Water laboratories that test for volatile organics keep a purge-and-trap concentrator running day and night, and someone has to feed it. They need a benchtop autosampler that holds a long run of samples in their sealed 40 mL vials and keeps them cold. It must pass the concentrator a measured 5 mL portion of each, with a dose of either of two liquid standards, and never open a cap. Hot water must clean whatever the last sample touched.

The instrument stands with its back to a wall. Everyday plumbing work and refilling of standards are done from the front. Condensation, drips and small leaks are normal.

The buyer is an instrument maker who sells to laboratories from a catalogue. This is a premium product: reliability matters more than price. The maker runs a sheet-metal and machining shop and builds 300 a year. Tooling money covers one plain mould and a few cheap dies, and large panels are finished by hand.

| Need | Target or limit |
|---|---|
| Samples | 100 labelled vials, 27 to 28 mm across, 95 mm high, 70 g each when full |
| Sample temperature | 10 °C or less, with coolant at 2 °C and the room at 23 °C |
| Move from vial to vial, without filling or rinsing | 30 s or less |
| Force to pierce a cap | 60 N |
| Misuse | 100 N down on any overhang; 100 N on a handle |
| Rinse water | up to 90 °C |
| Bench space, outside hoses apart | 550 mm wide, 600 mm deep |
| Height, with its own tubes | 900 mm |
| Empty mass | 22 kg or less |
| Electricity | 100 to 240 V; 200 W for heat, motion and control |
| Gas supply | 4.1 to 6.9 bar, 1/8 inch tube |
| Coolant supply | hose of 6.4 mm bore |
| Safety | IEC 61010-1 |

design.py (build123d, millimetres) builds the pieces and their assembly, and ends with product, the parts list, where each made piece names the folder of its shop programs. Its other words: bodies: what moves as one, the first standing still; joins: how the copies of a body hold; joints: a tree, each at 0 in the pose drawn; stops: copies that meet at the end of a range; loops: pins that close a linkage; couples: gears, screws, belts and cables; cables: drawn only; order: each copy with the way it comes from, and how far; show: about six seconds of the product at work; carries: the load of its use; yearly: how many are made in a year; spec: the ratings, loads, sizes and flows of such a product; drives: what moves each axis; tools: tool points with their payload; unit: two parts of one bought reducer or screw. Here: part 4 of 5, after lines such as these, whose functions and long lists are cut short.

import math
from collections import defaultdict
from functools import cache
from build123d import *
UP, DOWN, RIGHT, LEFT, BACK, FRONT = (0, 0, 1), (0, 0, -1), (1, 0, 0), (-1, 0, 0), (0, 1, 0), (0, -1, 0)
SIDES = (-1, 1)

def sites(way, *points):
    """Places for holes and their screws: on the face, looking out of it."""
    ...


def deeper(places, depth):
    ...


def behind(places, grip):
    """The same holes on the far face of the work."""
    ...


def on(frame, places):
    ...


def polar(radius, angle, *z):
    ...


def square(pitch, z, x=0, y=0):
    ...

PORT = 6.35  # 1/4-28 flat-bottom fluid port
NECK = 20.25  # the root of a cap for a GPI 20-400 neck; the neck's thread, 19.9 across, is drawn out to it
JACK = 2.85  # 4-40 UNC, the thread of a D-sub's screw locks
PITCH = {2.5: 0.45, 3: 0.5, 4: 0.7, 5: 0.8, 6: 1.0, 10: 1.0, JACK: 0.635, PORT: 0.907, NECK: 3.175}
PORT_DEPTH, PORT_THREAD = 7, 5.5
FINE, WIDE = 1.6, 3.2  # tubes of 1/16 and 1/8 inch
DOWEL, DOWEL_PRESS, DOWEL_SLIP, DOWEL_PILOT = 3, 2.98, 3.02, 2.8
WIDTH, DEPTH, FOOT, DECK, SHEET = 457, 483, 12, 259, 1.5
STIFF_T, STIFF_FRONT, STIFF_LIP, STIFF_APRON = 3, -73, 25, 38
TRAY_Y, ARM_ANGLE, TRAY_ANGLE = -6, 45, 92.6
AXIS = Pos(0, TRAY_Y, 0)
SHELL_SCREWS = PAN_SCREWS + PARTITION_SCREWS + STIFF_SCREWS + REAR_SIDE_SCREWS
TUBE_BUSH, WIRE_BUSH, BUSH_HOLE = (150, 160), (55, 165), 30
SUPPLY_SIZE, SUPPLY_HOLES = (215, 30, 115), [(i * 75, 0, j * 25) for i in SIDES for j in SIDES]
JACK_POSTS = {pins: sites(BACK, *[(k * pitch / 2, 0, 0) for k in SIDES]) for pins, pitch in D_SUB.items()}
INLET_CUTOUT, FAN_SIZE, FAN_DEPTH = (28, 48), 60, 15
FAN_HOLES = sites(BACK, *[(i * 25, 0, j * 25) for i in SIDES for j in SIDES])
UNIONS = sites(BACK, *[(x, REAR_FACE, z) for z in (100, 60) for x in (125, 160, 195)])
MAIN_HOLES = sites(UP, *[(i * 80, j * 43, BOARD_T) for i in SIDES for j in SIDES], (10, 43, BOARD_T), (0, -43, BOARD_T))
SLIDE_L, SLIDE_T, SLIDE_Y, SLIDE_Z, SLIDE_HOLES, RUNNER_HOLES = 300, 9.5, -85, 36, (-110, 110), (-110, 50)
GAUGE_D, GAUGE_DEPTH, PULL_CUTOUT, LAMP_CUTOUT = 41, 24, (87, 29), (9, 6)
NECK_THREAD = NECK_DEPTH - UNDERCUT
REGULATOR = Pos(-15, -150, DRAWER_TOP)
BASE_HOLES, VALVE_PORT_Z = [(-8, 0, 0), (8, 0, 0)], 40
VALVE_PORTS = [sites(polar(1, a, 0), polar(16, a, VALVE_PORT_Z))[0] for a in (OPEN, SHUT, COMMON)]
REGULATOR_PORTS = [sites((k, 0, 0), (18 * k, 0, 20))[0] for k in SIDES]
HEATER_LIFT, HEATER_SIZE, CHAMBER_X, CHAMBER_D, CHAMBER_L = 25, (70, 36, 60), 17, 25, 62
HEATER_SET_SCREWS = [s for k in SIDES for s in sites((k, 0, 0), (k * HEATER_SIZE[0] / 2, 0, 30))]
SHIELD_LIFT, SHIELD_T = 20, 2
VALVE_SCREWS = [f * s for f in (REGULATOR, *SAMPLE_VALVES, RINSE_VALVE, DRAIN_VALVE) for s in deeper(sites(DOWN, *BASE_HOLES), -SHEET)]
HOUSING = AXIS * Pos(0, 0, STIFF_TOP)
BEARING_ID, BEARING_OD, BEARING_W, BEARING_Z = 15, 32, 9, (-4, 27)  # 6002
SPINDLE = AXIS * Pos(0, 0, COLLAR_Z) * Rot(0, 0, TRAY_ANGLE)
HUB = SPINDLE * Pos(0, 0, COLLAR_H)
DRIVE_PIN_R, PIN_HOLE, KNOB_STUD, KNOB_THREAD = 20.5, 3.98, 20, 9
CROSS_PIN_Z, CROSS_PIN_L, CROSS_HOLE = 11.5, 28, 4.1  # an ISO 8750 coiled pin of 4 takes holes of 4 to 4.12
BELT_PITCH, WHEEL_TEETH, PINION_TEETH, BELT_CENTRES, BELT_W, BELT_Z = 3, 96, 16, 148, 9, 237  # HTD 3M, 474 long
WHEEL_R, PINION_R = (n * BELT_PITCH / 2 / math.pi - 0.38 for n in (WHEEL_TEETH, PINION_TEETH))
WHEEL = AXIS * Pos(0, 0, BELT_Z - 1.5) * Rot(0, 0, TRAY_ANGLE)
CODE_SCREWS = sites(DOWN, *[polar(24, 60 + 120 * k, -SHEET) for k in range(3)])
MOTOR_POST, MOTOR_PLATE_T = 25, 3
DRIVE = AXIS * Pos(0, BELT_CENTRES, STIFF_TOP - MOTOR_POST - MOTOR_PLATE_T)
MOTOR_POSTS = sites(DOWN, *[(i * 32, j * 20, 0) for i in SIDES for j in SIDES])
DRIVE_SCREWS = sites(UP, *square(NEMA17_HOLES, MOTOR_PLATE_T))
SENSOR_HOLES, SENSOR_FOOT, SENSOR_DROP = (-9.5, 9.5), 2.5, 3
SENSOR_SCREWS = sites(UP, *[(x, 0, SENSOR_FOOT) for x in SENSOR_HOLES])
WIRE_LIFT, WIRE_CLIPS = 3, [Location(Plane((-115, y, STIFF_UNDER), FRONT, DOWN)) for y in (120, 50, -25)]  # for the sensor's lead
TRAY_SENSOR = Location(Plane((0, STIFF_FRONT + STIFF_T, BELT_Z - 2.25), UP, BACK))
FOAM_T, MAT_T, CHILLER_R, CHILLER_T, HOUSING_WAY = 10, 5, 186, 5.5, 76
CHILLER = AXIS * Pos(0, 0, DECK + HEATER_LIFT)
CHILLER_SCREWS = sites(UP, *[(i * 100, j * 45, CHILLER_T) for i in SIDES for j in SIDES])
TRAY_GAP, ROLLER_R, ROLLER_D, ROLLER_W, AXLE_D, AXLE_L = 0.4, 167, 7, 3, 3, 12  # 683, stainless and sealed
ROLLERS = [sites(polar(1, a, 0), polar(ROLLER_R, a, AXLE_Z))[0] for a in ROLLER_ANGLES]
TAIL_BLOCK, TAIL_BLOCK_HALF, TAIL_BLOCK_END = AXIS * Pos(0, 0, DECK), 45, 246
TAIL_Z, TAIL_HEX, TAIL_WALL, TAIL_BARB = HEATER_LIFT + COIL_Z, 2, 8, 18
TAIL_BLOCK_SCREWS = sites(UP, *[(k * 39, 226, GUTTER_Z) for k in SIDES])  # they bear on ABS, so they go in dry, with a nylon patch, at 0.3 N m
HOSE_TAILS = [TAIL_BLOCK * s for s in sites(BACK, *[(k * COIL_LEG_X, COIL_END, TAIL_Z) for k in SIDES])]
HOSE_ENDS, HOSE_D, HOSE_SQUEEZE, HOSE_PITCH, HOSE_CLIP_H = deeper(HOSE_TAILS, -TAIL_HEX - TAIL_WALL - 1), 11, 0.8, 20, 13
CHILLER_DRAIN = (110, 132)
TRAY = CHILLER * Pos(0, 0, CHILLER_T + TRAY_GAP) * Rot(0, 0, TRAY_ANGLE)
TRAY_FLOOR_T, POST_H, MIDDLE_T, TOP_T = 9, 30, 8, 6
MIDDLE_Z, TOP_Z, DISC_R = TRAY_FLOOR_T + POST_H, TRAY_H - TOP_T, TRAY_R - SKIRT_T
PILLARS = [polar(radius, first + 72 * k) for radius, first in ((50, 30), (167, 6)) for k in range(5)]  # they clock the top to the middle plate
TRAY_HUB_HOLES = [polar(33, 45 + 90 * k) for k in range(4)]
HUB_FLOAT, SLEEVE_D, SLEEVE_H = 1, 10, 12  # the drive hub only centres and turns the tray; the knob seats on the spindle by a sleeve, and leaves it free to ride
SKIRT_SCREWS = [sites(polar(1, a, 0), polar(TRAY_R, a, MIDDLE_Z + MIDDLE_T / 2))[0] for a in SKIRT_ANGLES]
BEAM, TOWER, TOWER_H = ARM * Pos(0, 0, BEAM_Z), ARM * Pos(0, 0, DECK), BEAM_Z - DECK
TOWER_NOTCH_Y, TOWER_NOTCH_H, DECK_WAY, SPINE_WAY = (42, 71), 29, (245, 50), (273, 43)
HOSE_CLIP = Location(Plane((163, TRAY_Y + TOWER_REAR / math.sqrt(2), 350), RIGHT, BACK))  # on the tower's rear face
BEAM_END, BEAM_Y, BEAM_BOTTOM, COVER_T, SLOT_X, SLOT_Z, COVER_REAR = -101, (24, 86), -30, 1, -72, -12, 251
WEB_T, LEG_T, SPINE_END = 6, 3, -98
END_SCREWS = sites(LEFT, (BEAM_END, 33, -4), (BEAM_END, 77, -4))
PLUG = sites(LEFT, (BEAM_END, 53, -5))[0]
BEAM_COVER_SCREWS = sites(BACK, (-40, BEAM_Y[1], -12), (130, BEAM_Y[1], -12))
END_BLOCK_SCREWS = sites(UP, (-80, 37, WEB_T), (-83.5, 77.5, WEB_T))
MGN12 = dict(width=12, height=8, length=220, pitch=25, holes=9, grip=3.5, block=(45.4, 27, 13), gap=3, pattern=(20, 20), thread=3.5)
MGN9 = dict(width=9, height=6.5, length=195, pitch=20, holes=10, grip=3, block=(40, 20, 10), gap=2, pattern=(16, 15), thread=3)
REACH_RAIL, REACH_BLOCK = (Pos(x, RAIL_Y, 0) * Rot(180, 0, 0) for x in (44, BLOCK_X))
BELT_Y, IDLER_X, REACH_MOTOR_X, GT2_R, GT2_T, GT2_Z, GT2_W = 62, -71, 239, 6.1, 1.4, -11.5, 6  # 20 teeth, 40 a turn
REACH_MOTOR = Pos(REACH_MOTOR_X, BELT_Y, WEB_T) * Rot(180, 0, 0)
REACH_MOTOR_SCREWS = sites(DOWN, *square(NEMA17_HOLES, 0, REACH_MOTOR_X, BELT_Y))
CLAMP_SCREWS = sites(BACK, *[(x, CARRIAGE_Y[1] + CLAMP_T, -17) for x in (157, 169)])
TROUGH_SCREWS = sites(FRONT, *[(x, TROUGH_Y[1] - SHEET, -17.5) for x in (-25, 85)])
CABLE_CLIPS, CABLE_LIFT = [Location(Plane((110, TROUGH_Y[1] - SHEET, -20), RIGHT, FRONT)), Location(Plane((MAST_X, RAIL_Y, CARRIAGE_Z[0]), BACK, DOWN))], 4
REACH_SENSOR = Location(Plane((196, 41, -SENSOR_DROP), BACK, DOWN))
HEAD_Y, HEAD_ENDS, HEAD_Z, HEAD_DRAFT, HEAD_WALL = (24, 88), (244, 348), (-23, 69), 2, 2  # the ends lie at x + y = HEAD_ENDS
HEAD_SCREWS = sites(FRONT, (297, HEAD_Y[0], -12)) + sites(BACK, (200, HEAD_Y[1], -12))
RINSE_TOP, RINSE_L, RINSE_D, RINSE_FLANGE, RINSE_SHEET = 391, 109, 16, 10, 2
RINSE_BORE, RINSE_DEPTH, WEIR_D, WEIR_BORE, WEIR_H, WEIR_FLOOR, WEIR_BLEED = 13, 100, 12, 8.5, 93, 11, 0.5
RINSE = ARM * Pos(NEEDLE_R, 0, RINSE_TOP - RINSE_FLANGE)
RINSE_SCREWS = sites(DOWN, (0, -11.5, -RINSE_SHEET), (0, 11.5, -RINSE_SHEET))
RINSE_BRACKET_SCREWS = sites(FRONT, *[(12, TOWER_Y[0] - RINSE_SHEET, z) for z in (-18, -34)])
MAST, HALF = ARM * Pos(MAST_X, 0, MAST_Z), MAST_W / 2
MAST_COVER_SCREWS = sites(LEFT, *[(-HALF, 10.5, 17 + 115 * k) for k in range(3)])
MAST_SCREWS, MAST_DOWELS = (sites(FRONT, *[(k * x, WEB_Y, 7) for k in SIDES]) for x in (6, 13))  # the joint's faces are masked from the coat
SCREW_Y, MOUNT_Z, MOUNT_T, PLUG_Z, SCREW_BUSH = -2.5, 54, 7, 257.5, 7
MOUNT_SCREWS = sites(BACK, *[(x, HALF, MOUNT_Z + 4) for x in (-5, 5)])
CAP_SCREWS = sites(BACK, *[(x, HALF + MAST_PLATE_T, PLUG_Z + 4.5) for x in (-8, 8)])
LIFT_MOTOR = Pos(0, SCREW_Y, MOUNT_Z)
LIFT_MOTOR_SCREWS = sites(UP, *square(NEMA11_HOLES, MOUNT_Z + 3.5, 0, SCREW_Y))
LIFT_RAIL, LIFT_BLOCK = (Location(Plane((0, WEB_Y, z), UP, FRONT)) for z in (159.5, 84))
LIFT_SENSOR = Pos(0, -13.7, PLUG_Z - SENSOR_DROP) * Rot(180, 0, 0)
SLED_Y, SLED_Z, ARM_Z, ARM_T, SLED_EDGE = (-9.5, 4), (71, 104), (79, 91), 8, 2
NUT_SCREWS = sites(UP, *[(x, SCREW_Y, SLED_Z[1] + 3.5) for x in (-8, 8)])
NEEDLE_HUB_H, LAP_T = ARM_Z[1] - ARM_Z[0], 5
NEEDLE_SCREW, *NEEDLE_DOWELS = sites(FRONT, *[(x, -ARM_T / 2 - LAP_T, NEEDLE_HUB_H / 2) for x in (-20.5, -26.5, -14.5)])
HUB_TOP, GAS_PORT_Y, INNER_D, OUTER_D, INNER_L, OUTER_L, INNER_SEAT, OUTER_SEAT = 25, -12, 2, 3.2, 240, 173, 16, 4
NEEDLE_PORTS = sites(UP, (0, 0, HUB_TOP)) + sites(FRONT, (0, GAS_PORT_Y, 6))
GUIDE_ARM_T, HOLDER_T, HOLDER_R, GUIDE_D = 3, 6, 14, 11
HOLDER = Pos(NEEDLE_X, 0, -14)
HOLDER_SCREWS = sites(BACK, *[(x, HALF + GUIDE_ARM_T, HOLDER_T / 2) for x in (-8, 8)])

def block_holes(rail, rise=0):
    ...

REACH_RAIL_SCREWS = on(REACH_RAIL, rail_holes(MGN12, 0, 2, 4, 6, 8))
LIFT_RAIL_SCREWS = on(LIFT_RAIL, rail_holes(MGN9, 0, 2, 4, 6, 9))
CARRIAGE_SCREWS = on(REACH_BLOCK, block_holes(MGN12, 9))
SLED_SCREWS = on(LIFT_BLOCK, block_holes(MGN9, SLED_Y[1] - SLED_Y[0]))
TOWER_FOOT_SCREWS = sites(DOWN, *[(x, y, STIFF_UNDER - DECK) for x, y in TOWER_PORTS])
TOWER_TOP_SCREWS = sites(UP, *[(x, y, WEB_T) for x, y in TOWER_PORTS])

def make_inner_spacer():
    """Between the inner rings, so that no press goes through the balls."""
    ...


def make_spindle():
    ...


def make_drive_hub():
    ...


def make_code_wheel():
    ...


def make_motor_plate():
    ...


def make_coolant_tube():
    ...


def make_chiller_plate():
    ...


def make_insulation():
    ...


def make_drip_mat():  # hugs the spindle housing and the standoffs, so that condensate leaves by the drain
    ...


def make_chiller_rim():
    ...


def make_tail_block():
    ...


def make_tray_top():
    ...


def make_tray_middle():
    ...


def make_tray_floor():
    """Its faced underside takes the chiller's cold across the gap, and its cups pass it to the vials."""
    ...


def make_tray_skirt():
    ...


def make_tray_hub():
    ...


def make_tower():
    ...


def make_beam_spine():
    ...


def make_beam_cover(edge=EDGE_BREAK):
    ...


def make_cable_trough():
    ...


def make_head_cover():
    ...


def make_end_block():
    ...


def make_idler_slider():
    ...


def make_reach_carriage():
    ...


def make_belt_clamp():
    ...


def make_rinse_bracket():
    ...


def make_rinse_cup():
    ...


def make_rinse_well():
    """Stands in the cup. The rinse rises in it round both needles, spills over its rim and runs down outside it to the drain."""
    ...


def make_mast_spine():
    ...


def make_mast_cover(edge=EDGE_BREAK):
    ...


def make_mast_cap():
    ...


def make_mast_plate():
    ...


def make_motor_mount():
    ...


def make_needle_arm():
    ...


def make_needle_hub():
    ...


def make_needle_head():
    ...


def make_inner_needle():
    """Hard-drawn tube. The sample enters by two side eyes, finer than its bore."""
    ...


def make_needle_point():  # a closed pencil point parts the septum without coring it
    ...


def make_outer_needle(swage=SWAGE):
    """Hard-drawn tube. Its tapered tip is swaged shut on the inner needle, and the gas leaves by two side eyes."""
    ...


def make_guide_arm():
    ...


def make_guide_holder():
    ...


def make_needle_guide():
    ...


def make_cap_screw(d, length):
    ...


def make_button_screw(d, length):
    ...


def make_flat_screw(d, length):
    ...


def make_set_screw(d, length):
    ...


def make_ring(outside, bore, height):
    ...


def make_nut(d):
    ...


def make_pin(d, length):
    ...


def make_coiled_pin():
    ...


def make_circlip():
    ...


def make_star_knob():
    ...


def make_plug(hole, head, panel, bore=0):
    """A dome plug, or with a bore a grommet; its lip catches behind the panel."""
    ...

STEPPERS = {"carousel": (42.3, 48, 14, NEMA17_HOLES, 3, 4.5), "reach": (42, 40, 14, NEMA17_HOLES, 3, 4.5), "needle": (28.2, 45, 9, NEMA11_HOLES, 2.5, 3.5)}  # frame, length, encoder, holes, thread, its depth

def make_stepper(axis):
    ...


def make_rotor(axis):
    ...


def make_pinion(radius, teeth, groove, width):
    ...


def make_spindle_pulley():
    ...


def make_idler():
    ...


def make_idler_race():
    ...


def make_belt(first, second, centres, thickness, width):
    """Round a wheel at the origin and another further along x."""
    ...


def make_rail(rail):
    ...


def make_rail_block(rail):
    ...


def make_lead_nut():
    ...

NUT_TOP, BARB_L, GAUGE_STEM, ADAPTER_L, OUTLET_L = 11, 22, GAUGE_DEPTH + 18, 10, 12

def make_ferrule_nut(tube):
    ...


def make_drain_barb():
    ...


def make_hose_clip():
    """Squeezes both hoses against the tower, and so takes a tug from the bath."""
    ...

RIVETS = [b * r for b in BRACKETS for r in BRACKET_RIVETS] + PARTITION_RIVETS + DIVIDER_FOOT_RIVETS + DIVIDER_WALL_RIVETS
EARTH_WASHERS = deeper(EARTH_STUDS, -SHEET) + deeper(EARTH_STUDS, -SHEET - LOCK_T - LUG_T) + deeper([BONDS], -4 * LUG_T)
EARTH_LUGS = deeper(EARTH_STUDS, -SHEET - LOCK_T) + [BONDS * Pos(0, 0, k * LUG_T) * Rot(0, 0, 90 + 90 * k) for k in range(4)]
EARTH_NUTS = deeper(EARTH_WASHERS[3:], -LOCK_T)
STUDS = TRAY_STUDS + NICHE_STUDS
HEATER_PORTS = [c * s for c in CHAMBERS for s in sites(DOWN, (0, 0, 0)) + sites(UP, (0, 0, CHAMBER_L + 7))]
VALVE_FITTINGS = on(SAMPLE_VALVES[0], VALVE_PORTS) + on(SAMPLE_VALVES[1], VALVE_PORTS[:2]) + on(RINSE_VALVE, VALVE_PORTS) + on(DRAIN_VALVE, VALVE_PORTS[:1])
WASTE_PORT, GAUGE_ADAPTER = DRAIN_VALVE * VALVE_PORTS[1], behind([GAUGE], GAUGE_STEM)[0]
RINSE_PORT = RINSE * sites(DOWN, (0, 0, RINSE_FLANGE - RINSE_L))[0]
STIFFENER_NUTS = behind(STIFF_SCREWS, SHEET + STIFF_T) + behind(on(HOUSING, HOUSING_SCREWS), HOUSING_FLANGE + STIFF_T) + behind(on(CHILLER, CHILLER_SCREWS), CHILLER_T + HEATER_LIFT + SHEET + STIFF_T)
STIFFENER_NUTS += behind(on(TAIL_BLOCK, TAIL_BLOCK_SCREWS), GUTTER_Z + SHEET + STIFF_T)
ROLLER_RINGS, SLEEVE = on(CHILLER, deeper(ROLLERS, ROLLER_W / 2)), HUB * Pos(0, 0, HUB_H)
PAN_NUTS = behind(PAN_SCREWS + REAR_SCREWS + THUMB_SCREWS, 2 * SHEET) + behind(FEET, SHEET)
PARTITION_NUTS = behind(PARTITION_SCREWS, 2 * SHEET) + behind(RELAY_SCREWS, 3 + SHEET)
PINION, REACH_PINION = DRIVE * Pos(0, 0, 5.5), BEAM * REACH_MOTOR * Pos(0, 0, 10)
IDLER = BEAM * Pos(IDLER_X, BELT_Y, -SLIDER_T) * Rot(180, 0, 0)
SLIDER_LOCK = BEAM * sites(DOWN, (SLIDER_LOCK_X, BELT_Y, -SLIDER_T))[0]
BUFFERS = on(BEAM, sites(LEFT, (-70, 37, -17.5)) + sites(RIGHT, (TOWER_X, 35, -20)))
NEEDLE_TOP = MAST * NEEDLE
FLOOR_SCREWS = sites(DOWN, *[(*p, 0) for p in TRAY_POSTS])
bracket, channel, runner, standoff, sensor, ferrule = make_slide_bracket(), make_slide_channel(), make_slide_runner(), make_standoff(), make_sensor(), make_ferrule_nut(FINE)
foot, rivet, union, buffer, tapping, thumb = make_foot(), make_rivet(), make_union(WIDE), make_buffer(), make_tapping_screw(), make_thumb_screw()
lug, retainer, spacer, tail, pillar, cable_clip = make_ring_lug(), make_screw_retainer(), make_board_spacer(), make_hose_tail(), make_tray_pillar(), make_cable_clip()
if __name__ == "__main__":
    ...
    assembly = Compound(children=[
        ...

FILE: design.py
        HOUSING * Pos(0, 0, BEARING_Z[0] + BEARING_W) * make_inner_spacer(),  # Inner spacer-1
        HOUSING * Pos(0, 0, BEARING_Z[1] + BEARING_W) * make_circlip(),  # Circlip-1
        SPINDLE * make_spindle(),  # Spindle-1
        WHEEL * make_spindle_pulley(),  # Spindle pulley-1
        WHEEL * sites(RIGHT, (14.5, 0, -7))[0] * make_set_screw(4, 8),  # Spindle set screw-1
        WHEEL * make_code_wheel(),  # Code wheel-1
        *[p * make_button_screw(3, 8) for p in on(WHEEL, CODE_SCREWS)],  # Code wheel screw
        TRAY_SENSOR * sensor,  # Carousel home sensor-1
        *[p * make_button_screw(3, 8) for p in behind(on(TRAY_SENSOR, SENSOR_SCREWS), SENSOR_FOOT + STIFF_T)],  # Carousel sensor screw
        *[p * make_nut(3) for p in on(TRAY_SENSOR, SENSOR_SCREWS)],  # Carousel sensor nut

        *[p * make_ring(7.1, 4, MOTOR_POST) for p in deeper(on(DRIVE, MOTOR_POSTS), MOTOR_POST + MOTOR_PLATE_T)],  # Motor standoff
        DRIVE * make_motor_plate(),  # Motor plate-1
        *[p * make_cap_screw(4, 12) for p in on(DRIVE, MOTOR_POSTS)],  # Motor plate screw
        DRIVE * make_stepper("carousel"),  # Carousel motor-1
        DRIVE * make_rotor("carousel"),  # Carousel rotor-1
        *[p * make_cap_screw(3, 6) for p in on(DRIVE, DRIVE_SCREWS)],  # Carousel motor screw
        PINION * make_pinion(PINION_R, PINION_TEETH, 1.9, 11),  # Carousel pinion-1
        PINION * sites(RIGHT, (7, 0, 16))[0] * make_set_screw(3, 5),  # Pinion set screw-1
        AXIS * Pos(0, 0, BELT_Z) * Rot(0, 0, 90) * make_belt(WHEEL_R, PINION_R, BELT_CENTRES, 1.3, BELT_W),  # Carousel belt-1
        HUB * make_drive_hub(),  # Drive hub-1
        HUB * sites(BACK, (0, -CROSS_PIN_L / 2, CROSS_PIN_Z))[0] * make_coiled_pin(),  # Cross pin-1
        HUB * Pos(-DRIVE_PIN_R, 0, 0) * make_pin(4, 16),  # Drive pin-1

        AXIS * Pos(0, 0, DECK) * make_insulation(),  # Insulation-1
        AXIS * Pos(0, 0, DECK + FOAM_T) * make_drip_mat(),  # Drip mat-1
        AXIS * Pos(0, 0, DECK) * make_chiller_rim(),  # Chiller rim-1
        AXIS * Pos(*CHILLER_DRAIN, DECK) * make_drain_barb(),  # Drain barb-1
        *[p * standoff for p in deeper(on(CHILLER, CHILLER_SCREWS), CHILLER_T + HEATER_LIFT)],  # Chiller standoff
        CHILLER * make_chiller_plate(),  # Chiller plate-1
        CHILLER * make_coolant_tube(),  # Coolant tube-1
        *[p * make_pin(AXLE_D, AXLE_L) for p in on(CHILLER, deeper(ROLLERS, AXLE_L / 2))],  # Roller axle
        *[p * make_ring(4.3, AXLE_D, ROLLER_W) for p in ROLLER_RINGS],  # Roller inner ring
        *[p * make_ring(ROLLER_D, 4.4, ROLLER_W) for p in ROLLER_RINGS],  # Roller outer ring
        TAIL_BLOCK * make_tail_block(),  # Tail block-1
        *[p * make_button_screw(4, 25) for p in on(TAIL_BLOCK, TAIL_BLOCK_SCREWS)],  # Tail block screw
        *[p * tail for p in HOSE_TAILS],  # Hose tail
        *[p * make_ring(HOSE_D, 6.2, 20) for p in HOSE_ENDS],  # Hose end
        *[p * make_ring(11.6, 10.2, 6) for p in deeper(HOSE_ENDS, -3)],  # Hose clamp
        *[p * make_flat_screw(4, 40) for p in on(CHILLER, CHILLER_SCREWS)],  # Chiller screw

        TRAY * make_tray_floor(),  # Tray floor-1
        TRAY * Pos(0, 0, TRAY_FLOOR_T) * make_tray_hub(),  # Tray hub-1
        *[TRAY * p * make_button_screw(4, 20) for p in sites(DOWN, *[(*p, 0) for p in TRAY_HUB_HOLES])],  # Tray hub screw
        *[p * make_ring(8, 3, POST_H) for p in on(TRAY, behind(FLOOR_SCREWS, TRAY_FLOOR_T))],  # Tray post
        *[p * make_flat_screw(3, 16) for p in on(TRAY, FLOOR_SCREWS)],  # Tray floor screw
        TRAY * Pos(0, 0, MIDDLE_Z) * make_tray_middle(),  # Tray middle-1
        *[p * make_button_screw(3, 16) for p in on(TRAY, behind(FLOOR_SCREWS, MIDDLE_Z + MIDDLE_T))],  # Tray post screw
        *[TRAY * Pos(x, y, MIDDLE_Z + MIDDLE_T) * pillar for x, y in PILLARS],  # Tray pillar
        TRAY * Pos(0, 0, TOP_Z) * make_tray_top(),  # Tray top-1
        TRAY * make_tray_skirt(),  # Tray skirt-1
        *[p * make_ring(9, 4.3, 0.8) for p in on(TRAY, SKIRT_SCREWS)],  # Skirt washer
        *[p * tapping for p in on(TRAY, deeper(SKIRT_SCREWS, -0.8))],  # Skirt screw
        SLEEVE * Pos(0, 0, SLEEVE_H) * make_star_knob(),  # Tray knob-1
        SLEEVE * make_ring(SLEEVE_D, 6, SLEEVE_H),  # Knob sleeve-1

        TOWER * make_tower(),  # Tower-1
        *[p * make_cap_screw(4, 14) for p in on(TOWER, TOWER_FOOT_SCREWS)],  # Tower foot screw
        HOSE_CLIP * make_hose_clip(),  # Hose clip-1
        HOSE_CLIP * Pos(0, 0, HOSE_CLIP_H) * make_button_screw(4, 16),  # Hose clip screw-1
        BEAM * make_beam_spine(),  # Beam spine-1
        *[p * make_flat_screw(4, 16) for p in on(BEAM, TOWER_TOP_SCREWS)],  # Tower top screw
        BEAM * REACH_RAIL * make_rail(MGN12),  # Reach rail-1
        *[p * make_cap_screw(3, 8) for p in on(BEAM, REACH_RAIL_SCREWS)],  # Reach rail screw
        BEAM * REACH_BLOCK * make_rail_block(MGN12),  # Reach block-1
        BEAM * make_reach_carriage(),  # Reach carriage-1
        *[p * make_cap_screw(3, 12) for p in on(BEAM, CARRIAGE_SCREWS)],  # Carriage screw
        BEAM * REACH_MOTOR * make_stepper("reach"),  # Reach motor-1
        BEAM * REACH_MOTOR * make_rotor("reach"),  # Reach rotor-1
        *[p * make_flat_screw(3, 10) for p in on(BEAM, REACH_MOTOR_SCREWS)],  # Reach motor screw
        REACH_PINION * make_pinion(GT2_R, 20, 1.1, 7),  # Reach pulley-1
        REACH_PINION * sites(RIGHT, (7, 0, 12))[0] * make_set_screw(3, 5),  # Pulley set screw-1
        BEAM * Pos(IDLER_X, BELT_Y, GT2_Z) * make_belt(GT2_R, GT2_R, REACH_MOTOR_X - IDLER_X, GT2_T, GT2_W),  # Reach belt-1
        BEAM * make_belt_clamp(),  # Belt clamp-1
        *[p * make_cap_screw(3, 10) for p in on(BEAM, CLAMP_SCREWS)],  # Belt clamp screw
        BEAM * make_cable_trough(),  # Cable trough-1
        *[p * make_button_screw(3, 4) for p in on(BEAM, TROUGH_SCREWS)],  # Trough screw
        *[p * cable_clip for p in on(BEAM, CABLE_CLIPS)],  # Cable clip
        BEAM * make_idler_slider(),  # Idler slider-1
        IDLER * make_idler_race(),  # Idler race-1
        IDLER * make_idler(),  # Idler-1
        IDLER * Pos(0, 0, 9) * make_button_screw(3, 12),  # Idler screw-1
        SLIDER_LOCK * make_button_screw(3, 8),  # Slider screw-1
        BEAM * make_end_block(),  # End block-1
        *[p * make_flat_screw(3, 12) for p in on(BEAM, END_BLOCK_SCREWS)],  # End block screw
        BEAM * PLUG * Pos(0, 0, -7) * make_cap_screw(3, 12),  # Tension screw-1
        *[p * buffer for p in BUFFERS],  # Buffer
        *[p * make_ring(6, 3.2, SENSOR_DROP) for p in deeper(on(BEAM * REACH_SENSOR, SENSOR_SCREWS), SENSOR_FOOT + SENSOR_DROP)],  # Sensor spacer
        BEAM * REACH_SENSOR * sensor,  # Reach home sensor-1
        *[p * make_button_screw(3, 10) for p in on(BEAM * REACH_SENSOR, SENSOR_SCREWS)],  # Reach sensor screw
        BEAM * make_beam_cover(),  # Beam cover-1
        *[p * make_button_screw(3, 6) for p in on(BEAM, END_SCREWS)],  # Beam end screw
        *[p * make_button_screw(3, 4) for p in on(BEAM, BEAM_COVER_SCREWS)],  # Beam cover screw
        BEAM * PLUG * make_plug(6.5, 12, COVER_T),  # End plug-1
        BEAM * make_head_cover(),  # Head cover-1
        *[p * make_button_screw(3, 8) for p in on(BEAM, HEAD_SCREWS)],  # Head screw
        BEAM * Pos(*SPINE_WAY, HEAD_Z[1]) * make_plug(8, 11, HEAD_WALL, 5.5),  # Head grommet-1
        BEAM * Pos(*SPINE_WAY, WEB_T) * make_plug(15, 18, WEB_T, 13),  # Spine grommet-1
        RINSE * make_rinse_bracket(),  # Rinse bracket-1
        *[p * make_button_screw(3, 6) for p in on(RINSE, RINSE_BRACKET_SCREWS)],  # Rinse bracket screw
        RINSE * make_rinse_cup(),  # Rinse cup-1
        RINSE * Pos(0, 0, RINSE_FLANGE - RINSE_DEPTH) * make_rinse_well(),  # Rinse well-1
        *[p * make_button_screw(3, 8) for p in on(RINSE, RINSE_SCREWS)],  # Rinse cup screw
        RINSE_PORT * make_ferrule_nut(WIDE),  # Rinse fitting-1

        MAST * make_mast_spine(),  # Mast spine-1
        MAST * make_guide_arm(),  # Guide arm-1
        *[p * make_flat_screw(4, 16) for p in on(MAST, MAST_SCREWS)],  # Mast screw
        *[p * make_pin(DOWEL, 16) for p in on(MAST, behind(MAST_DOWELS, 0))],  # Mast dowel
        MAST * LIFT_RAIL * make_rail(MGN9),  # Needle rail-1
        *[p * make_cap_screw(3, 8) for p in on(MAST, LIFT_RAIL_SCREWS)],  # Needle rail screw
        MAST * LIFT_BLOCK * make_rail_block(MGN9),  # Needle block-1
        MAST * make_motor_mount(),  # Motor mount-1
        *[p * make_button_screw(3, 10) for p in on(MAST, MOUNT_SCREWS)],  # Mount screw
        MAST * LIFT_MOTOR * make_stepper("needle"),  # Needle motor-1
        MAST * LIFT_MOTOR * make_rotor("needle"),  # Lead screw-1
        *[p * make_cap_screw(2.5, 6) for p in on(MAST, LIFT_MOTOR_SCREWS)],  # Needle motor screw
        MAST * make_needle_arm(),  # Needle arm-1
        *[p * make_cap_screw(3, 16) for p in on(MAST, SLED_SCREWS)],  # Needle arm screw
        MAST * Pos(0, SCREW_Y, SLED_Z[1]) * make_lead_nut(),  # Lead nut-1
        *[p * make_button_screw(3, 8) for p in on(MAST, NUT_SCREWS)],  # Lead nut screw
        MAST * make_mast_cap(),  # Mast cap-1
        MAST * Pos(0, SCREW_Y, PLUG_Z) * make_ring(SCREW_BUSH + 0.06, 5, 5),  # Screw bush-1
        MAST * make_mast_plate(),  # Mast plate-1
        *[p * make_button_screw(3, 12) for p in on(MAST, CAP_SCREWS)],  # Mast cap screw
        *[MAST * Pos(k * 9, SCREW_Y, PLUG_Z) * buffer for k in SIDES],  # Top buffer
        MAST * LIFT_SENSOR * sensor,  # Needle home sensor-1
        *[p * make_button_screw(3, 8) for p in on(MAST * LIFT_SENSOR, SENSOR_SCREWS)],  # Needle sensor screw
        MAST * make_mast_cover(),  # Mast cover-1
        *[p * make_button_screw(3, 4) for p in on(MAST, MAST_COVER_SCREWS)],  # Mast cover screw
        MAST * HOLDER * make_guide_holder(),  # Guide holder-1
        *[p * make_button_screw(3, 10) for p in on(MAST * HOLDER, HOLDER_SCREWS)],  # Holder screw
        MAST * HOLDER * make_needle_guide(),  # Needle guide-1
        MAST * HOLDER * sites(FRONT, (0, -7.95 - GUIDE_D / 2, HOLDER_T / 2))[0] * make_set_screw(3, 8),  # Guide set screw-1
        NEEDLE_TOP * make_needle_hub(),  # Needle hub-1
        NEEDLE_TOP * make_needle_head(),  # Needle head-1
        NEEDLE_TOP * Pos(0, 0, INNER_SEAT) * make_inner_needle(),  # Inner needle-1
        NEEDLE_TOP * Pos(0, 0, INNER_SEAT - INNER_L) * make_needle_point(),  # Needle point-1
        NEEDLE_TOP * Pos(0, 0, OUTER_SEAT) * make_outer_needle(),  # Outer needle-1
        NEEDLE_TOP * NEEDLE_SCREW * make_cap_screw(4, 12),  # Needle screw-1
        *[p * make_pin(DOWEL, 12) for p in on(NEEDLE_TOP, deeper(NEEDLE_DOWELS, LAP_T + ARM_T))],  # Needle dowel
        *[p * ferrule for p in on(NEEDLE_TOP, NEEDLE_PORTS)],  # Needle fitting
    ])


# ---- Product
SHEET_AL, BAR_AL, PROFILE_AL, ACETAL = "aluminium 5052-H32", "aluminium 6061-T6", "aluminium 6063-T6", "acetal (POM)"
WHITE, BLACK, BEIGE = "#f3f3ef paint", "#1a1a1a plastic", "#d8c7a3 plastic"


def made(name, material, finish, folder=None, **more):
    return {name: {"folder": folder or name.lower().replace(" ", "_"), "material": material, "finish": finish, **more}}


def standard(bought, *names, **more):
    stainless = {"finish": "stainless steel"} if bought.startswith("ISO") else {}
    return {name: {"bought": bought, **stainless, **more} for name in names}


def unit(name, bought, material, finish, grams, threads=(), **more):
    return {name: {"bought": bought, "material": material, "finish": finish, "grams": grams, "threads": list(threads), **more}}


def grommet(name, hole, panel, grams):
    return unit(name, f"rubber grommet, hole {hole}, panel {panel}", "rubber", "black rubber", grams)


def tapped(places, d, depth, male=False, pitch=None):
    return [{"male": male, "d": d, "pitch": pitch or PITCH[d], "from": tuple(p.position), "to": tuple(q.position)} for p, q in zip(places, deeper(places, depth))]


def motor_threads(axis):
    return tapped(sites(UP, *square(STEPPERS[axis][3], 0)), *STEPPERS[axis][4:])


ORIGIN = sites(UP, (0, 0, 0))
CAROUSEL_MOTOR = "NEMA 17 stepper motor 42 x 48, 0.45 N m, 1 A, with optical encoder"
REACH_STEPPER = "NEMA 17 stepper motor 42 x 40, 0.35 N m, 1 A, with optical encoder"
NEEDLE_MOTOR = "NEMA 11 stepper motor 28 x 45, 0.1 N m, 1 A, with optical encoder, Tr6x2 lead screw and nut"
SLIDE, GAUGE_NAME, REGULATOR_NAME = "ball-bearing drawer slide 27 x 300", "panel pressure gauge 40 mm, 0 to 30 psi", "diaphragm gas regulator, 100 psi in, 0 to 30 psi out"
IDLER_NAME, SENSOR = "GT2 idler pulley with ball bearings, bore 3", "slotted optical sensor 5 V, gap 5"
PANEL_SCREW = "captive panel screw M4, slotted, with press-in retainer"
FERRULE = dict(material="PPSU", finish=BEIGE, grams=0.7, threads=tapped(sites(UP, (0, 0, 3)), PORT, 7, True))
NOSE, BASE = tapped(sites(UP, (0, 0, 0.5)), PORT, 4.5, True), tapped(sites(DOWN, *BASE_HOLES), 3, 6)
PLUG_THREAD, THREE_PORTS, TWO_PORTS = tapped(ORIGIN, PORT, 4, True), tapped(VALVE_PORTS, PORT, PORT_THREAD), tapped(VALVE_PORTS[:2], PORT, PORT_THREAD)

PIECES = (
    made("Shell", SHEET_AL, WHITE) | made("Base pan", SHEET_AL, WHITE) | made("Rear panel", SHEET_AL, WHITE)
    | made("Partition", SHEET_AL, "aluminium") | made("Bay divider", SHEET_AL, "aluminium") | made("Deck stiffener", SHEET_AL, "aluminium") | made("Slide bracket", SHEET_AL, "aluminium")
    | made("Drawer tray", SHEET_AL, "aluminium") | made("Drawer front", SHEET_AL, WHITE) | made("Vessel niche", SHEET_AL, WHITE)
    | made("Heater plate", SHEET_AL, "aluminium") | made("Manifold plate", SHEET_AL, "aluminium")
    | made("Link shelf", SHEET_AL, "aluminium") | made("Link post", SHEET_AL, "aluminium") | made("Rear link", SHEET_AL, "aluminium") | made("Front link", SHEET_AL, "aluminium")
    | made("Gauge clamp", SHEET_AL, "aluminium") | made("Vessel cap", "PPSU", BEIGE) | made("Dosing manifold", "PPSU", "#b9822f plastic")
    | made("Gas manifold", BAR_AL, "aluminium") | made("Heater block", BAR_AL, "aluminium") | made("Heater jacket", "silicone", "#a8452f rubber")
    | made("Heater chamber", "stainless steel 316", "stainless steel") | made("Chamber lid", "stainless steel 316", "stainless steel")
    | made("Heater standoff", "PPSU", BEIGE, "standoff") | made("Chiller standoff", "PPSU", BEIGE, "standoff")
    | made("Controller board", "FR4", "green") | made("Valve board", "FR4", "green") | made("Splash shield", "PC", "clear")
    | made("Spindle housing", BAR_AL, "aluminium") | made("Bearing spacer", BAR_AL, "aluminium") | made("Inner spacer", BAR_AL, "aluminium") | made("Spindle", "stainless steel 303", "stainless steel")
    | made("Drive hub", BAR_AL, "aluminium") | made("Code wheel", SHEET_AL, "aluminium") | made("Motor plate", SHEET_AL, "aluminium")
    | made("Chiller plate", BAR_AL, "aluminium") | made("Coolant tube", "copper", "copper") | made("Insulation", "foam", "black foam") | made("Drip mat", "foam", "black foam")
    | made("Chiller rim", "ABS", "#262826 plastic") | made("Tail block", "ABS", BLACK) | made("Tray skirt", "ABS", BLACK) | made("Tray top", "ABS", BLACK) | made("Tray middle", "ABS", BLACK)
    | made("Tray pillar", "ABS", BLACK) | made("Tray floor", BAR_AL, "black anodised aluminium") | made("Tray hub", ACETAL, BLACK)
    | made("Tower", PROFILE_AL, WHITE) | made("Beam spine", PROFILE_AL, "black anodised aluminium") | made("Beam cover", SHEET_AL, WHITE) | made("Head cover", "ABS", "#f3f3ef plastic")
    | made("End block", BAR_AL, "aluminium") | made("Idler slider", BAR_AL, "aluminium") | made("Belt clamp", BAR_AL, "aluminium") | made("Cable trough", SHEET_AL, "black anodised aluminium")
    | made("Reach carriage", BAR_AL, "black anodised aluminium") | made("Rinse bracket", SHEET_AL, WHITE) | made("Rinse cup", ACETAL, "white plastic") | made("Rinse well", ACETAL, "white plastic")
    | made("Mast spine", PROFILE_AL, WHITE) | made("Mast cover", SHEET_AL, WHITE) | made("Mast cap", BAR_AL, WHITE) | made("Mast plate", SHEET_AL, WHITE) | made("Motor mount", BAR_AL, "aluminium")
    | made("Needle arm", BAR_AL, "aluminium") | made("Guide arm", SHEET_AL, WHITE) | made("Guide holder", BAR_AL, WHITE) | made("Needle guide", ACETAL, "white plastic")
    | made("Needle hub", "stainless steel 316", "stainless steel") | made("Needle head", "stainless steel 316", "stainless steel") | made("Needle point", "stainless steel 316", "stainless steel")
    | made("Inner needle", "stainless steel 316", "stainless steel") | made("Outer needle", "stainless steel 316", "stainless steel", set=True)

    | standard("ISO7380 M3x4", "Beam cover screw", "Mast cover screw", "Trough screw")
    | standard("ISO7380 M3x6", "Controller screw", "Clip screw", "Valve screw", "Valve board screw", "Beam end screw", "Rinse bracket screw", "Niche screw")
    | standard("ISO7380 M3x8", "Manifold screw", "Code wheel screw", "Carousel sensor screw", "Needle sensor screw", "Rinse cup screw", "Lead nut screw", "Head screw", "Slider screw")
    | standard("ISO7380 M3x10", "Mount screw", "Reach sensor screw", "Holder screw") | standard("ISO7380 M3x12", "Idler screw", "Mast cap screw")
    | standard("ISO7380 M4x4", "Slide screw") | standard("ISO7380 M4x6", "Supply screw", "Rear screw", "Drawer screw", "Plate screw") | standard("ISO7380 M4x8", "Relay screw", "Shell screw")
    | standard("ISO7380 M4x10", "Foot screw", "Fan screw", "Loop screw") | standard("ISO7380 M4x20", "Tray hub screw") | standard("ISO7380 M4x25", "Tail block screw")
    | standard("ISO7380 M3x16", "Tray post screw", finish="blackened steel") | standard("ISO7380 M4x16", "Hose clip screw") | standard("ISO7380 M4x35", "Heater screw")
    | standard("ISO4762 M2.5x6", "Needle motor screw") | standard("ISO4762 M3x6", "Carousel motor screw") | standard("ISO4762 M3x8", "Reach rail screw", "Needle rail screw", "Cartridge screw")
    | standard("ISO4762 M3x10", "Belt clamp screw") | standard("ISO4762 M3x12", "Carriage screw", "Tension screw") | standard("ISO4762 M3x16", "Needle arm screw")
    | standard("ISO4762 M4x12", "Housing screw", "Motor plate screw", "Needle screw") | standard("ISO4762 M4x14", "Tower foot screw")
    | standard("ISO10642 M3x10", "Reach motor screw") | standard("ISO10642 M3x12", "End block screw") | standard("ISO10642 M3x16", "Tray floor screw")
    | standard("ISO10642 M4x16", "Tower top screw", "Mast screw") | standard("ISO10642 M4x40", "Chiller screw")
    | standard("ISO4026 M3x5", "Pinion set screw", "Pulley set screw") | standard("ISO4026 M3x8", "Guide set screw") | standard("ISO4026 M4x5", "Chamber set screw") | standard("ISO4026 M4x8", "Spindle set screw")
    | standard("TAPPING 3.5x13", "Skirt screw", finish="blackened steel") | standard("NYLON M4", "Skirt washer", finish=BLACK) | standard("NYLON M5", "Pivot washer")
    | standard("CLINCH M4", "Pan nut", "Partition nut", "Rear panel nut", "Stiffener nut", "Drawer nut") | standard("CLINCH M3", "Niche nut", "Pivot nut")
    | standard("STANDOFF M3x10", "Controller standoff", "Valve board standoff") | standard("STANDOFF M4x25", "Motor standoff") | standard("STANDOFF M3x8", "Niche standoff", finish=WHITE)
    | standard("STUD M3x8", "Front stud", finish=WHITE) | standard("STUD M4x16", "Earth stud")
    | standard("ISO4032 M3", "Front nut", "Carousel sensor nut") | standard("ISO4032 M4", "Earth nut") | standard("ISO4035 M5", "Outlet nut") | standard("ISO4035 M10x1", "Union nut", "Gauge nut")
    | standard("RIVET 4x3", "Rivet", "Shelf rivet", "Post rivet") | standard("ISO2338 4x16", "Drive pin") | standard("ISO2338 3x16", "Mast dowel") | standard("ISO2338 3x12", "Needle dowel", "Roller axle")
    | standard("BEARING 6002", "Bearing outer ring", "Bearing inner ring") | standard("BEARING 683", "Roller outer ring", "Roller inner ring", finish="stainless steel") | standard("FOOT 8x3", "Buffer", "Top buffer")

    | unit("Carousel motor", CAROUSEL_MOTOR, "steel", "dark grey paint", 310, motor_threads("carousel")) | unit("Carousel rotor", CAROUSEL_MOTOR, "steel", "steel", 90)
    | unit("Reach motor", REACH_STEPPER, "steel", "dark grey paint", 240, motor_threads("reach")) | unit("Reach rotor", REACH_STEPPER, "steel", "steel", 70)
    | unit("Needle motor", NEEDLE_MOTOR, "steel", "dark grey paint", 125, motor_threads("needle")) | unit("Lead screw", NEEDLE_MOTOR, "stainless steel", "stainless steel", 65)
    | unit("Lead nut", NEEDLE_MOTOR, ACETAL, BLACK, 2) | unit("Screw bush", "polymer plain bush 5 x 7 x 5", ACETAL, BEIGE, 0.2)
    | unit("Spindle pulley", "HTD 3M timing pulley, 96 teeth, bore 15", "aluminium", "aluminium", 220, tapped(sites(RIGHT, (15, 0, -7)), 4, 7.5) + tapped(deeper(CODE_SCREWS, SHEET), 3, 8))
    | unit("Carousel pinion", "HTD 3M timing pulley, 16 teeth, bore 5", "aluminium", "aluminium", 8, tapped(sites(RIGHT, (7.5, 0, 16)), 3, 5))
    | unit("Reach pulley", "GT2 timing pulley, 20 teeth, bore 5", "aluminium", "aluminium", 6, tapped(sites(RIGHT, (7.5, 0, 12)), 3, 5))
    | unit("Carousel belt", "HTD 3M toothed belt, 3 mm pitch, 474 x 9", "rubber", "black rubber", 11) | unit("Reach belt", "GT2 toothed belt, 2 mm pitch, 660 x 6", "rubber", "black rubber", 6)
    | unit("Idler", IDLER_NAME, "aluminium", "aluminium", 4) | unit("Idler race", IDLER_NAME, "stainless steel", "stainless steel", 1)
    | unit("Reach rail", "MGN12 profile rail, 220 long", "stainless steel", "steel", 143) | unit("Reach block", "MGN12H profile rail block", "stainless steel", "steel", 54, tapped(block_holes(MGN12), 3, MGN12["thread"]))
    | unit("Needle rail", "MGN9 profile rail, 195 long", "stainless steel", "steel", 74) | unit("Needle block", "MGN9H profile rail block", "stainless steel", "steel", 26, tapped(block_holes(MGN9), 3, MGN9["thread"]))
    | standard(SENSOR, "Carousel home sensor", "Reach home sensor", "Needle home sensor", material="PC", finish=BLACK, grams=3)
    | unit("Sensor spacer", "nylon spacer 3.2 x 6 x 3", "PA6", "white plastic", 0.1) | unit("Circlip", "DIN 472 circlip 32 x 1.2", "spring steel", "blackened steel", 2, flexible=True)
    | unit("Cross pin", "ISO 8750 coiled spring pin 4 x 28", "stainless spring steel 301", "stainless steel", 1.7)
    | unit("Tray post", "round spacer M3 x 30, tapped through", "aluminium", "black anodised aluminium", 3.5, tapped(sites(DOWN, (0, 0, 0)), 3, POST_H))
    | unit("Cable clip", "self-adhesive flat cable clip 9", "PA6", BLACK, 0.7) | unit("Wire clip", "self-adhesive clip for a 2 mm lead", "PA6", "white plastic", 0.3)
    | standard("push-mount cable tie 3.6, hole 4.8", "Mains tie", "Lead tie", "Anchor tie", "Link tie", material="PA6", finish="white plastic", grams=0.7)
    | unit("Pivot screw", "shoulder screw 5 x 3.1, M3 x 5", "stainless steel", "stainless steel", 2, tapped(ORIGIN, 3, 5, True))
    | unit("Eave seal", "self-adhesive closed-cell foam tape 6 x 2", "foam", "black foam", 0.7)
    | unit("Shield spacer", "hexagon spacer M3 x 20, male and female", "brass", "nickel", 4, tapped(ORIGIN, 3, 6, True) + tapped(sites(UP, (0, 0, SHIELD_LIFT)), 3, 7))
    | unit("Tray knob", "four-prong knob 32 with M6 x 20 stud", "PA6", "#3a3a3a plastic", 11, tapped(ORIGIN, 6, KNOB_STUD, True))
    | unit("Knob sleeve", "round spacer M6 x 12, tapped through", "stainless steel", "stainless steel", 5, tapped(sites(DOWN, (0, 0, 0)), 6, SLEEVE_H))
    | unit("Slide channel", SLIDE, "stainless steel", "stainless steel", 120, tapped(sites(LEFT, *[(0, y, 0) for y in SLIDE_HOLES]), 4, 2.9))
    | unit("Slide runner", SLIDE, "stainless steel", "stainless steel", 90, tapped(sites(RIGHT, *[(SLIDE_T, y, 0) for y in RUNNER_HOLES]), 4, 6.5))
    | unit("Thumb screw", PANEL_SCREW, "stainless steel", "stainless steel", 5, tapped(sites(UP, (0, 0, 1)), 4, 7, True)) | unit("Thumb screw retainer", PANEL_SCREW, "stainless steel", "stainless steel", 3)
    | unit("Foot", "rubber foot 26 x 12 with steel washer", "rubber", "black rubber", 7) | unit("Drawer pull", "snap-in flush pull 94 x 36", "ABS", BLACK, 16)
    | grommet("Partition grommet", BUSH_HOLE, SHEET, 1) | grommet("Divider grommet", BUSH_HOLE, SHEET, 1) | grommet("Tower grommet", BUSH_HOLE, SHEET + STIFF_T, 2) | grommet("Spine grommet", 15, WEB_T, 0.5)
    | grommet("Head grommet", 8, HEAD_WALL, 0.2) | grommet("Niche grommet", 8, SHEET, 0.2) | grommet("Deck grommet", 8, SHEET + STIFF_T, 0.3)
    | unit("End plug", "dome plug for a 6.5 hole", "TPE", "white plastic", 0.3)
    | unit("Power supply", "enclosed power supply, 100 to 240 V in, 24 V 200 W out", "aluminium", "aluminium", 660, tapped(sites(FRONT, *SUPPLY_HOLES), 4, 6))
    | unit("Terminal cover", "snap-on cover for a nine-way barrier terminal strip", "PC V0", "clear", 2)
    | unit("Heater relay", "solid-state relay 60 V 10 A DC, 5 V input", "PBT-GF30 V0", BLACK, 90)
    | unit("Mains inlet", "snap-in IEC C14 inlet with mains switch and 5 A fuse, 250 V", "PA6-GF30 V0", BLACK, 35)
    | unit("Serial socket", "DE-9 panel socket", "steel", "zinc steel", 8, tapped(deeper(JACK_POSTS[9], SHEET), JACK, 4))
    | unit("Concentrator socket", "DA-15 panel socket", "steel", "zinc steel", 11, tapped(deeper(JACK_POSTS[15], SHEET), JACK, 4))
    | unit("Screw lock", "D-sub female screw lock, 4-40 UNC", "brass", "nickel", 1, tapped(ORIGIN, JACK, 6, True) + tapped(sites(UP, (0, 0, 4.8)), JACK, 4))
    | unit("Earth lock washer", "DIN 6798 A serrated lock washer 4.3", "stainless spring steel 301", "stainless steel", 0.1)
    | unit("Fan", "fan 60 x 15, 24 V 1.5 W", "PBT-GF30 V0", BLACK, 35, tapped(FAN_HOLES, 4, FAN_DEPTH)) | unit("Earth lug", "crimp ring terminal M4", "copper", "tin", 1)
    | unit("Power lamp", "snap-in LED indicator 24 V 10 mA", "PC", "#8a8a5a plastic", 2)
    | unit("Heater cartridge", "cartridge heater 6.5 x 45, 24 V 100 W, with thermistor and mounting tab", "stainless steel", "stainless steel", 10)
    | unit("Heater cut-out", "thermal cut-out probe 95 C, 24 V 10 A, with mounting tab", "brass", "brass", 12)
    | unit("Gauge case", GAUGE_NAME, "stainless steel", "chrome", 60, tapped(sites(UP, (0, 0, -GAUGE_DEPTH)), 10, 18, True, 1)) | unit("Gauge dial", GAUGE_NAME, "aluminium", "white paint", 2)
    | unit("Gauge pointer", GAUGE_NAME, "aluminium", "black paint", 0.2) | unit("Gauge lens", GAUGE_NAME, "acrylic", "clear", 1.5)
    | unit("Regulator", REGULATOR_NAME, "brass", "brass", 150, BASE + tapped(REGULATOR_PORTS, PORT, PORT_THREAD)) | unit("Regulator knob", REGULATOR_NAME, "PA6", BLACK, 15)
    | unit("Sample valve", "three-port solenoid valve 24 V 2.5 W, polyetherimide and EPDM, to 95 C", "PPSU", "#b9822f plastic", 90, BASE + THREE_PORTS)
    | unit("Rinse valve", "three-port solenoid valve 24 V 2.5 W, polyetherimide and EPDM, to 95 C", "PPSU", "#b9822f plastic", 90, BASE + THREE_PORTS)
    | unit("Drain valve", "two-port solenoid valve 24 V 2.5 W, normally shut, polyetherimide and EPDM, to 95 C", "PPSU", "#b9822f plastic", 85, BASE + TWO_PORTS)
    | unit("Dosing valve", "in-line dosing solenoid valve 24 V 1 W, normally shut, 1/4-28", "stainless steel", "stainless steel", 10, NOSE)
    | unit("Gas valve", "in-line gas solenoid valve 24 V 1 W, normally shut, 1/4-28", "stainless steel", "stainless steel", 45, NOSE)
    | standard("PEEK flangeless nut and ferrule 1/4-28 for 1/16 inch tube", "Vessel fitting", "Manifold fitting", "Heater fitting", "Needle fitting", "Valve fitting", "Gauge fitting", **FERRULE)
    | standard("PEEK flangeless nut and ferrule 1/4-28 for 1/8 inch tube", "Gas fitting", "Rinse fitting", "Regulator fitting", "Waste fitting", "Loop fitting", **FERRULE)
    | unit("Relief valve", "relief valve 2.4 bar, 1/4-28, with face seal", "stainless steel", "stainless steel", 12, PLUG_THREAD)
    | unit("Gallery plug", "hexagon plug 1/4-28 with face seal", "stainless steel", "stainless steel", 4, PLUG_THREAD)
    | unit("Gauge adapter", "gauge adapter M10x1 to 1/4-28, with seal", "brass", "brass", 18, tapped(sites(DOWN, (0, 0, -7)), 10, 7, pitch=1) + tapped(sites(UP, (0, 0, ADAPTER_L)), PORT, PORT_THREAD))
    | unit("Reservoir union", "bulkhead union M10x1 for 1/16 inch tube, with check valve", "stainless steel", "stainless steel", 13, tapped(ORIGIN, 10, 14, True, 1))
    | unit("Bulkhead union", "bulkhead union M10x1 for 1/8 inch tube", "stainless steel", "stainless steel", 12, tapped(ORIGIN, 10, 14, True, 1))
    | unit("Water union", "bulkhead union M10x1 for 1/16 inch tube", "stainless steel", "stainless steel", 13, tapped(ORIGIN, 10, 14, True, 1))
    | unit("Outlet union", "PEEK bulkhead union M5 for 1/16 inch tube", "PPSU", BLACK, 0.4, tapped(ORIGIN, 5, OUTLET_L, True))

    | unit("Bulkhead barb", "bulkhead barb M10x1 for 6.4 mm hose", "stainless steel", "stainless steel", 10, tapped(ORIGIN, 10, 10, True, 1))
    | unit("Hose tail", "bulkhead compression fitting M10x1 for 6 mm tube, with barb for 6.4 mm hose", "brass", "brass", 16, tapped(sites(DOWN, (0, 0, TAIL_HEX)), 10, TAIL_WALL + 1, True))
    | unit("Hose clip", "twin saddle clip for 11 mm hose", "PA6", "white plastic", 4)
    | unit("Hose end", "rubber coolant hose 11 x 6.4", "rubber EPDM", "dark grey rubber", 2) | unit("Hose clamp", "ear clamp 11 for hose", "stainless steel", "stainless steel", 1, flexible=True)
    | unit("Drain barb", "drain barb for 6.4 mm hose", "PVC", "grey plastic", 3)
    | unit("Standard vessel", "amber glass vessel 15 mL, GPI 20-400 neck", "glass", "#a85400 glass", 22, tapped(sites(UP, (0, 0, NECK_THREAD)), NECK, 10, True))
    | unit("Vessel seal", "flat sealing washer 14 x 22 x 2", "rubber EPDM", "black rubber", 0.5)
    | unit("Vessel clip", "spring tool clip 24", "stainless spring steel 301", "blackened steel", 5, flexible=True)
    | unit("Sample loop", "PEEK sample loop 5 mL, 1/8 inch tube with 1/16 inch bore, 2.5 m, coiled", "PPSU", BEIGE, 20) | unit("Loop clip", "nylon standoff clip M4 x 75", "PA6", "white plastic", 6, tapped(sites(DOWN, (0, 0, 0)), 4, 10))
)

# Copies of each piece that has more than one
COUNT = {"Pan nut": len(PAN_NUTS), "Shell screw": len(SHELL_SCREWS), "Stiffener nut": len(STIFFENER_NUTS), "Rivet": len(RIVETS),
         "Front stud": len(STUDS), "Front nut": len(STUDS), "Valve screw": len(VALVE_SCREWS), "Skirt washer": len(SKIRT_SCREWS), "Skirt screw": len(SKIRT_SCREWS),
         "Earth lock washer": len(EARTH_WASHERS), "Earth lug": len(EARTH_LUGS), "Earth nut": len(EARTH_NUTS), "Union nut": len(UNIONS), "Valve fitting": len(VALVE_FITTINGS),
         "Tray pillar": len(PILLARS), "Wire clip": len(WIRE_CLIPS)}
COUNT |= dict.fromkeys(["Roller axle", "Roller inner ring", "Roller outer ring"], len(ROLLERS))
COUNT |= dict.fromkeys(["Controller standoff", "Controller screw"], len(MAIN_HOLES))
COUNT |= dict.fromkeys(["Tray post", "Tray floor screw", "Tray post screw", "Reach rail screw", "Needle rail screw"], 5)
COUNT |= dict.fromkeys([
    "Foot", "Foot screw", "Slide screw", "Partition nut", "Supply screw", "Fan screw", "Drawer screw", "Vessel fitting", "Gas valve", "Heater jacket",
    "Manifold screw", "Heater fitting", "Valve board standoff", "Valve board screw", "Housing screw", "Motor standoff", "Motor plate screw", "Carousel motor screw", "Chiller standoff",
    "Chiller screw", "Tray hub screw", "Tower foot screw", "Tower top screw", "Carriage screw", "Reach motor screw", "Needle motor screw", "Needle arm screw",
    "Screw lock", "Shield spacer", "Link tie", "Drawer nut", "Plate screw"], 4)
COUNT |= dict.fromkeys(["Rear screw", "Bulkhead union", "Earth stud", "Code wheel screw", "Mast cover screw", "Manifold fitting", "Pivot nut", "Pivot washer", "Pivot screw"], 3)
COUNT |= dict.fromkeys([
    "Slide bracket", "Slide channel", "Slide runner", "Partition grommet", "Relay screw", "Rear panel nut", "Thumb screw", "Niche nut", "Vessel clip", "Clip screw", "Standard vessel",
    "Niche grommet", "Sensor spacer", "Hose tail", "Hose end", "Hose clamp", "Thumb screw retainer", "Regulator fitting", "Trough screw", "Cable clip", "Mast dowel",
    "Vessel seal", "Vessel cap", "Sample valve", "Dosing valve", "Loop clip", "Loop screw", "Heater standoff", "Heater screw", "Heater chamber", "Chamber lid", "Chamber set screw",
    "Bearing outer ring", "Bearing inner ring", "Carousel sensor screw", "Carousel sensor nut", "Belt clamp screw", "End block screw", "Buffer", "Top buffer", "Reach sensor screw", "Beam end screw",
    "Beam cover screw", "Head screw", "Rinse bracket screw", "Rinse cup screw", "Mast screw", "Mount screw", "Lead nut screw", "Mast cap screw", "Needle sensor screw", "Holder screw",
    "Needle dowel", "Needle fitting", "Mains tie", "Lead tie", "Anchor tie", "Shelf rivet", "Post rivet", "Loop fitting", "Tail block screw"], 2)


def each(*names):
    """All copies of the named pieces; a name with its number stands for itself."""
    return [c for n in names for c in ([f"{n}-{k + 1}" for k in range(COUNT.get(n, 1))] if n in PIECES else [n])]


def joined(how, to, *names):
    return [[c, to, how] for c in each(*names)]


def paired(how, first, second):
    return [[a, b, how] for a, b in zip(each(first), each(second))]


def put(way, travel, *names):
    return {"put": each(*names), **({"from": way, "travel": travel} if way else {})}


def first(*names):
    return put(None, 0, *names)


def along(places, travel, name):
    """Screws, nuts and fittings go in along their own axes; those that look the same way share a step."""
    ways = {}
    for copy, place in zip(each(name), places):
        ways.setdefault(tuple(round(v, 4) + 0 for v in place.z_axis.direction), []).append(copy)
    return [put(way, travel, *copies) for way, copies in ways.items()]


def group(name, *steps):
    return {"group": name, "steps": list(steps)}


def earth_stack(k, way):
    """A lug between two lock washers, under its nut."""
    return [put(way, 20, c) for c in (f"Earth lock washer-{k}", f"Earth lug-{k}", f"Earth lock washer-{k + 3}", f"Earth nut-{k}")]


OUTWARD, INWARD, FAR, NEAR = (polar(1, ARM_ANGLE + a, 0) for a in (0, 180, 90, 270))  # along and across the beam

# Set screws, the knob's sleeve, and the screws of motors, rails, blocks, idler, belt clamp, code wheel and cable arm go in with thread lock. The coat is masked round the earth studs.
# Dowels and bearings are pressed on the bench, against an anvil, before their pieces meet a guide.
ORDER = [
    first("Base pan"), *along(PAN_NUTS, 10, "Pan nut"), put(DOWN, 15, "Controller standoff", "Earth stud-1"), put(DOWN, 20, "Foot"), put(DOWN, 25, "Foot screw"), put(UP, 20, "Mains tie"),
    *[step for k, way in ((1, LEFT), (2, RIGHT)) for step in (
        group(f"slide {k}", first(f"Slide channel-{k}", f"Slide runner-{k}"), put(way, 30, f"Slide bracket-{k}"), put(way, 15, f"Slide screw-{2 * k - 1}", f"Slide screw-{2 * k}")),
        put(UP, 260, f"@slide {k}"))],
    group("shelf", first("Link shelf"), put(DOWN, 10, "Pivot nut-1")),
    group("partition", first("Partition"), *along(PARTITION_NUTS, 10, "Partition nut"), put(FRONT, 20, "@shelf"), put(FRONT, 50, "Shelf rivet"), put(UP, 40, "Anchor tie-1"), put(BACK, 15, "Partition grommet", "Lead tie"),
          put(BACK, 40, "Power supply", "Heater relay"), put(FRONT, 15, "Supply screw"), put(BACK, 35, "Relay screw"), put(BACK, 20, "Terminal cover")),
    put(UP, 260, "@partition"), put(UP, 240, "Bay divider"), *along(RIVETS, 20, "Rivet"), put(RIGHT, 15, "Divider grommet"),
    *earth_stack(1, UP), *[put(UP, 20, c) for c in (*each("Earth lug")[3:], "Earth lock washer-7", "Earth nut-4")], put(UP, 230, "Controller board"), put(UP, 15, "Controller screw"),

    *[group(f"chamber {k}", first(f"Heater chamber-{k}"), put(UP, 15, f"Chamber lid-{k}")) for k in (1, 2)],
    group("heater", first("Heater block"), put(UP, 80, "@chamber 1"), put(UP, 80, "@chamber 2"), *along(HEATER_SET_SCREWS, 12, "Chamber set screw"), *along(HEATER_PORTS, 20, "Heater fitting"),
          put(UP, 70, "Heater cartridge"), put(UP, 70, "Heater cut-out"), put(UP, 35, "Cartridge screw"), *[put(UP, 90, c) for c in each("Heater jacket")],
          put(DOWN, 20, "Heater standoff"), put(DOWN, 20, "Heater plate"), put(DOWN, 40, "Heater screw")),
    group("dosing", first("Dosing manifold"), put(UP, 20, "Dosing valve"), put(LEFT, 15, "Loop fitting-1"), put(RIGHT, 15, "Manifold fitting-1")),
    group("gas", first("Gas manifold"), put(UP, 20, "Gas valve"), put(FRONT, 15, "Gas fitting", *each("Manifold fitting")[1:]), put(LEFT, 15, "Relief valve"), put(RIGHT, 15, "Gallery plug"),
          put(DOWN, 20, "Manifold plate"), put(DOWN, 20, *each("Manifold screw")[2:])),
    group("post", first("Link post"), put(DOWN, 10, "Pivot nut-3")),
    group("drawer", first("Drawer tray"), put(RIGHT, 15, "Valve board standoff"), put(DOWN, 10, "Drawer nut"), put(LEFT, 30, "Valve board"), put(LEFT, 15, "Shield spacer"), put(LEFT, 15, "Splash shield"), put(LEFT, 15, "Valve board screw"),
          put(UP, 150, "Regulator", "Regulator knob"), put(UP, 150, "Sample valve", "Rinse valve", "Drain valve"),
          put(UP, 170, "@gas"), put(UP, 170, "@heater"), put(UP, 170, "Plate screw"),
          *along(on(REGULATOR, REGULATOR_PORTS), 12, "Regulator fitting"), *along(VALVE_FITTINGS, 12, "Valve fitting"), *along([WASTE_PORT], 12, "Waste fitting"), put(BACK, 12, "Loop fitting-2"),
          put(UP, 150, "Loop clip"), put(UP, 150, "@dosing"),
          put(DOWN, 40, "Valve screw", *each("Manifold screw")[:2], "Loop screw"), put(UP, 60, "Sample loop"), put(UP, 150, "@post"), put(DOWN, 15, "Post rivet"), put(UP, 20, "Anchor tie-2")),
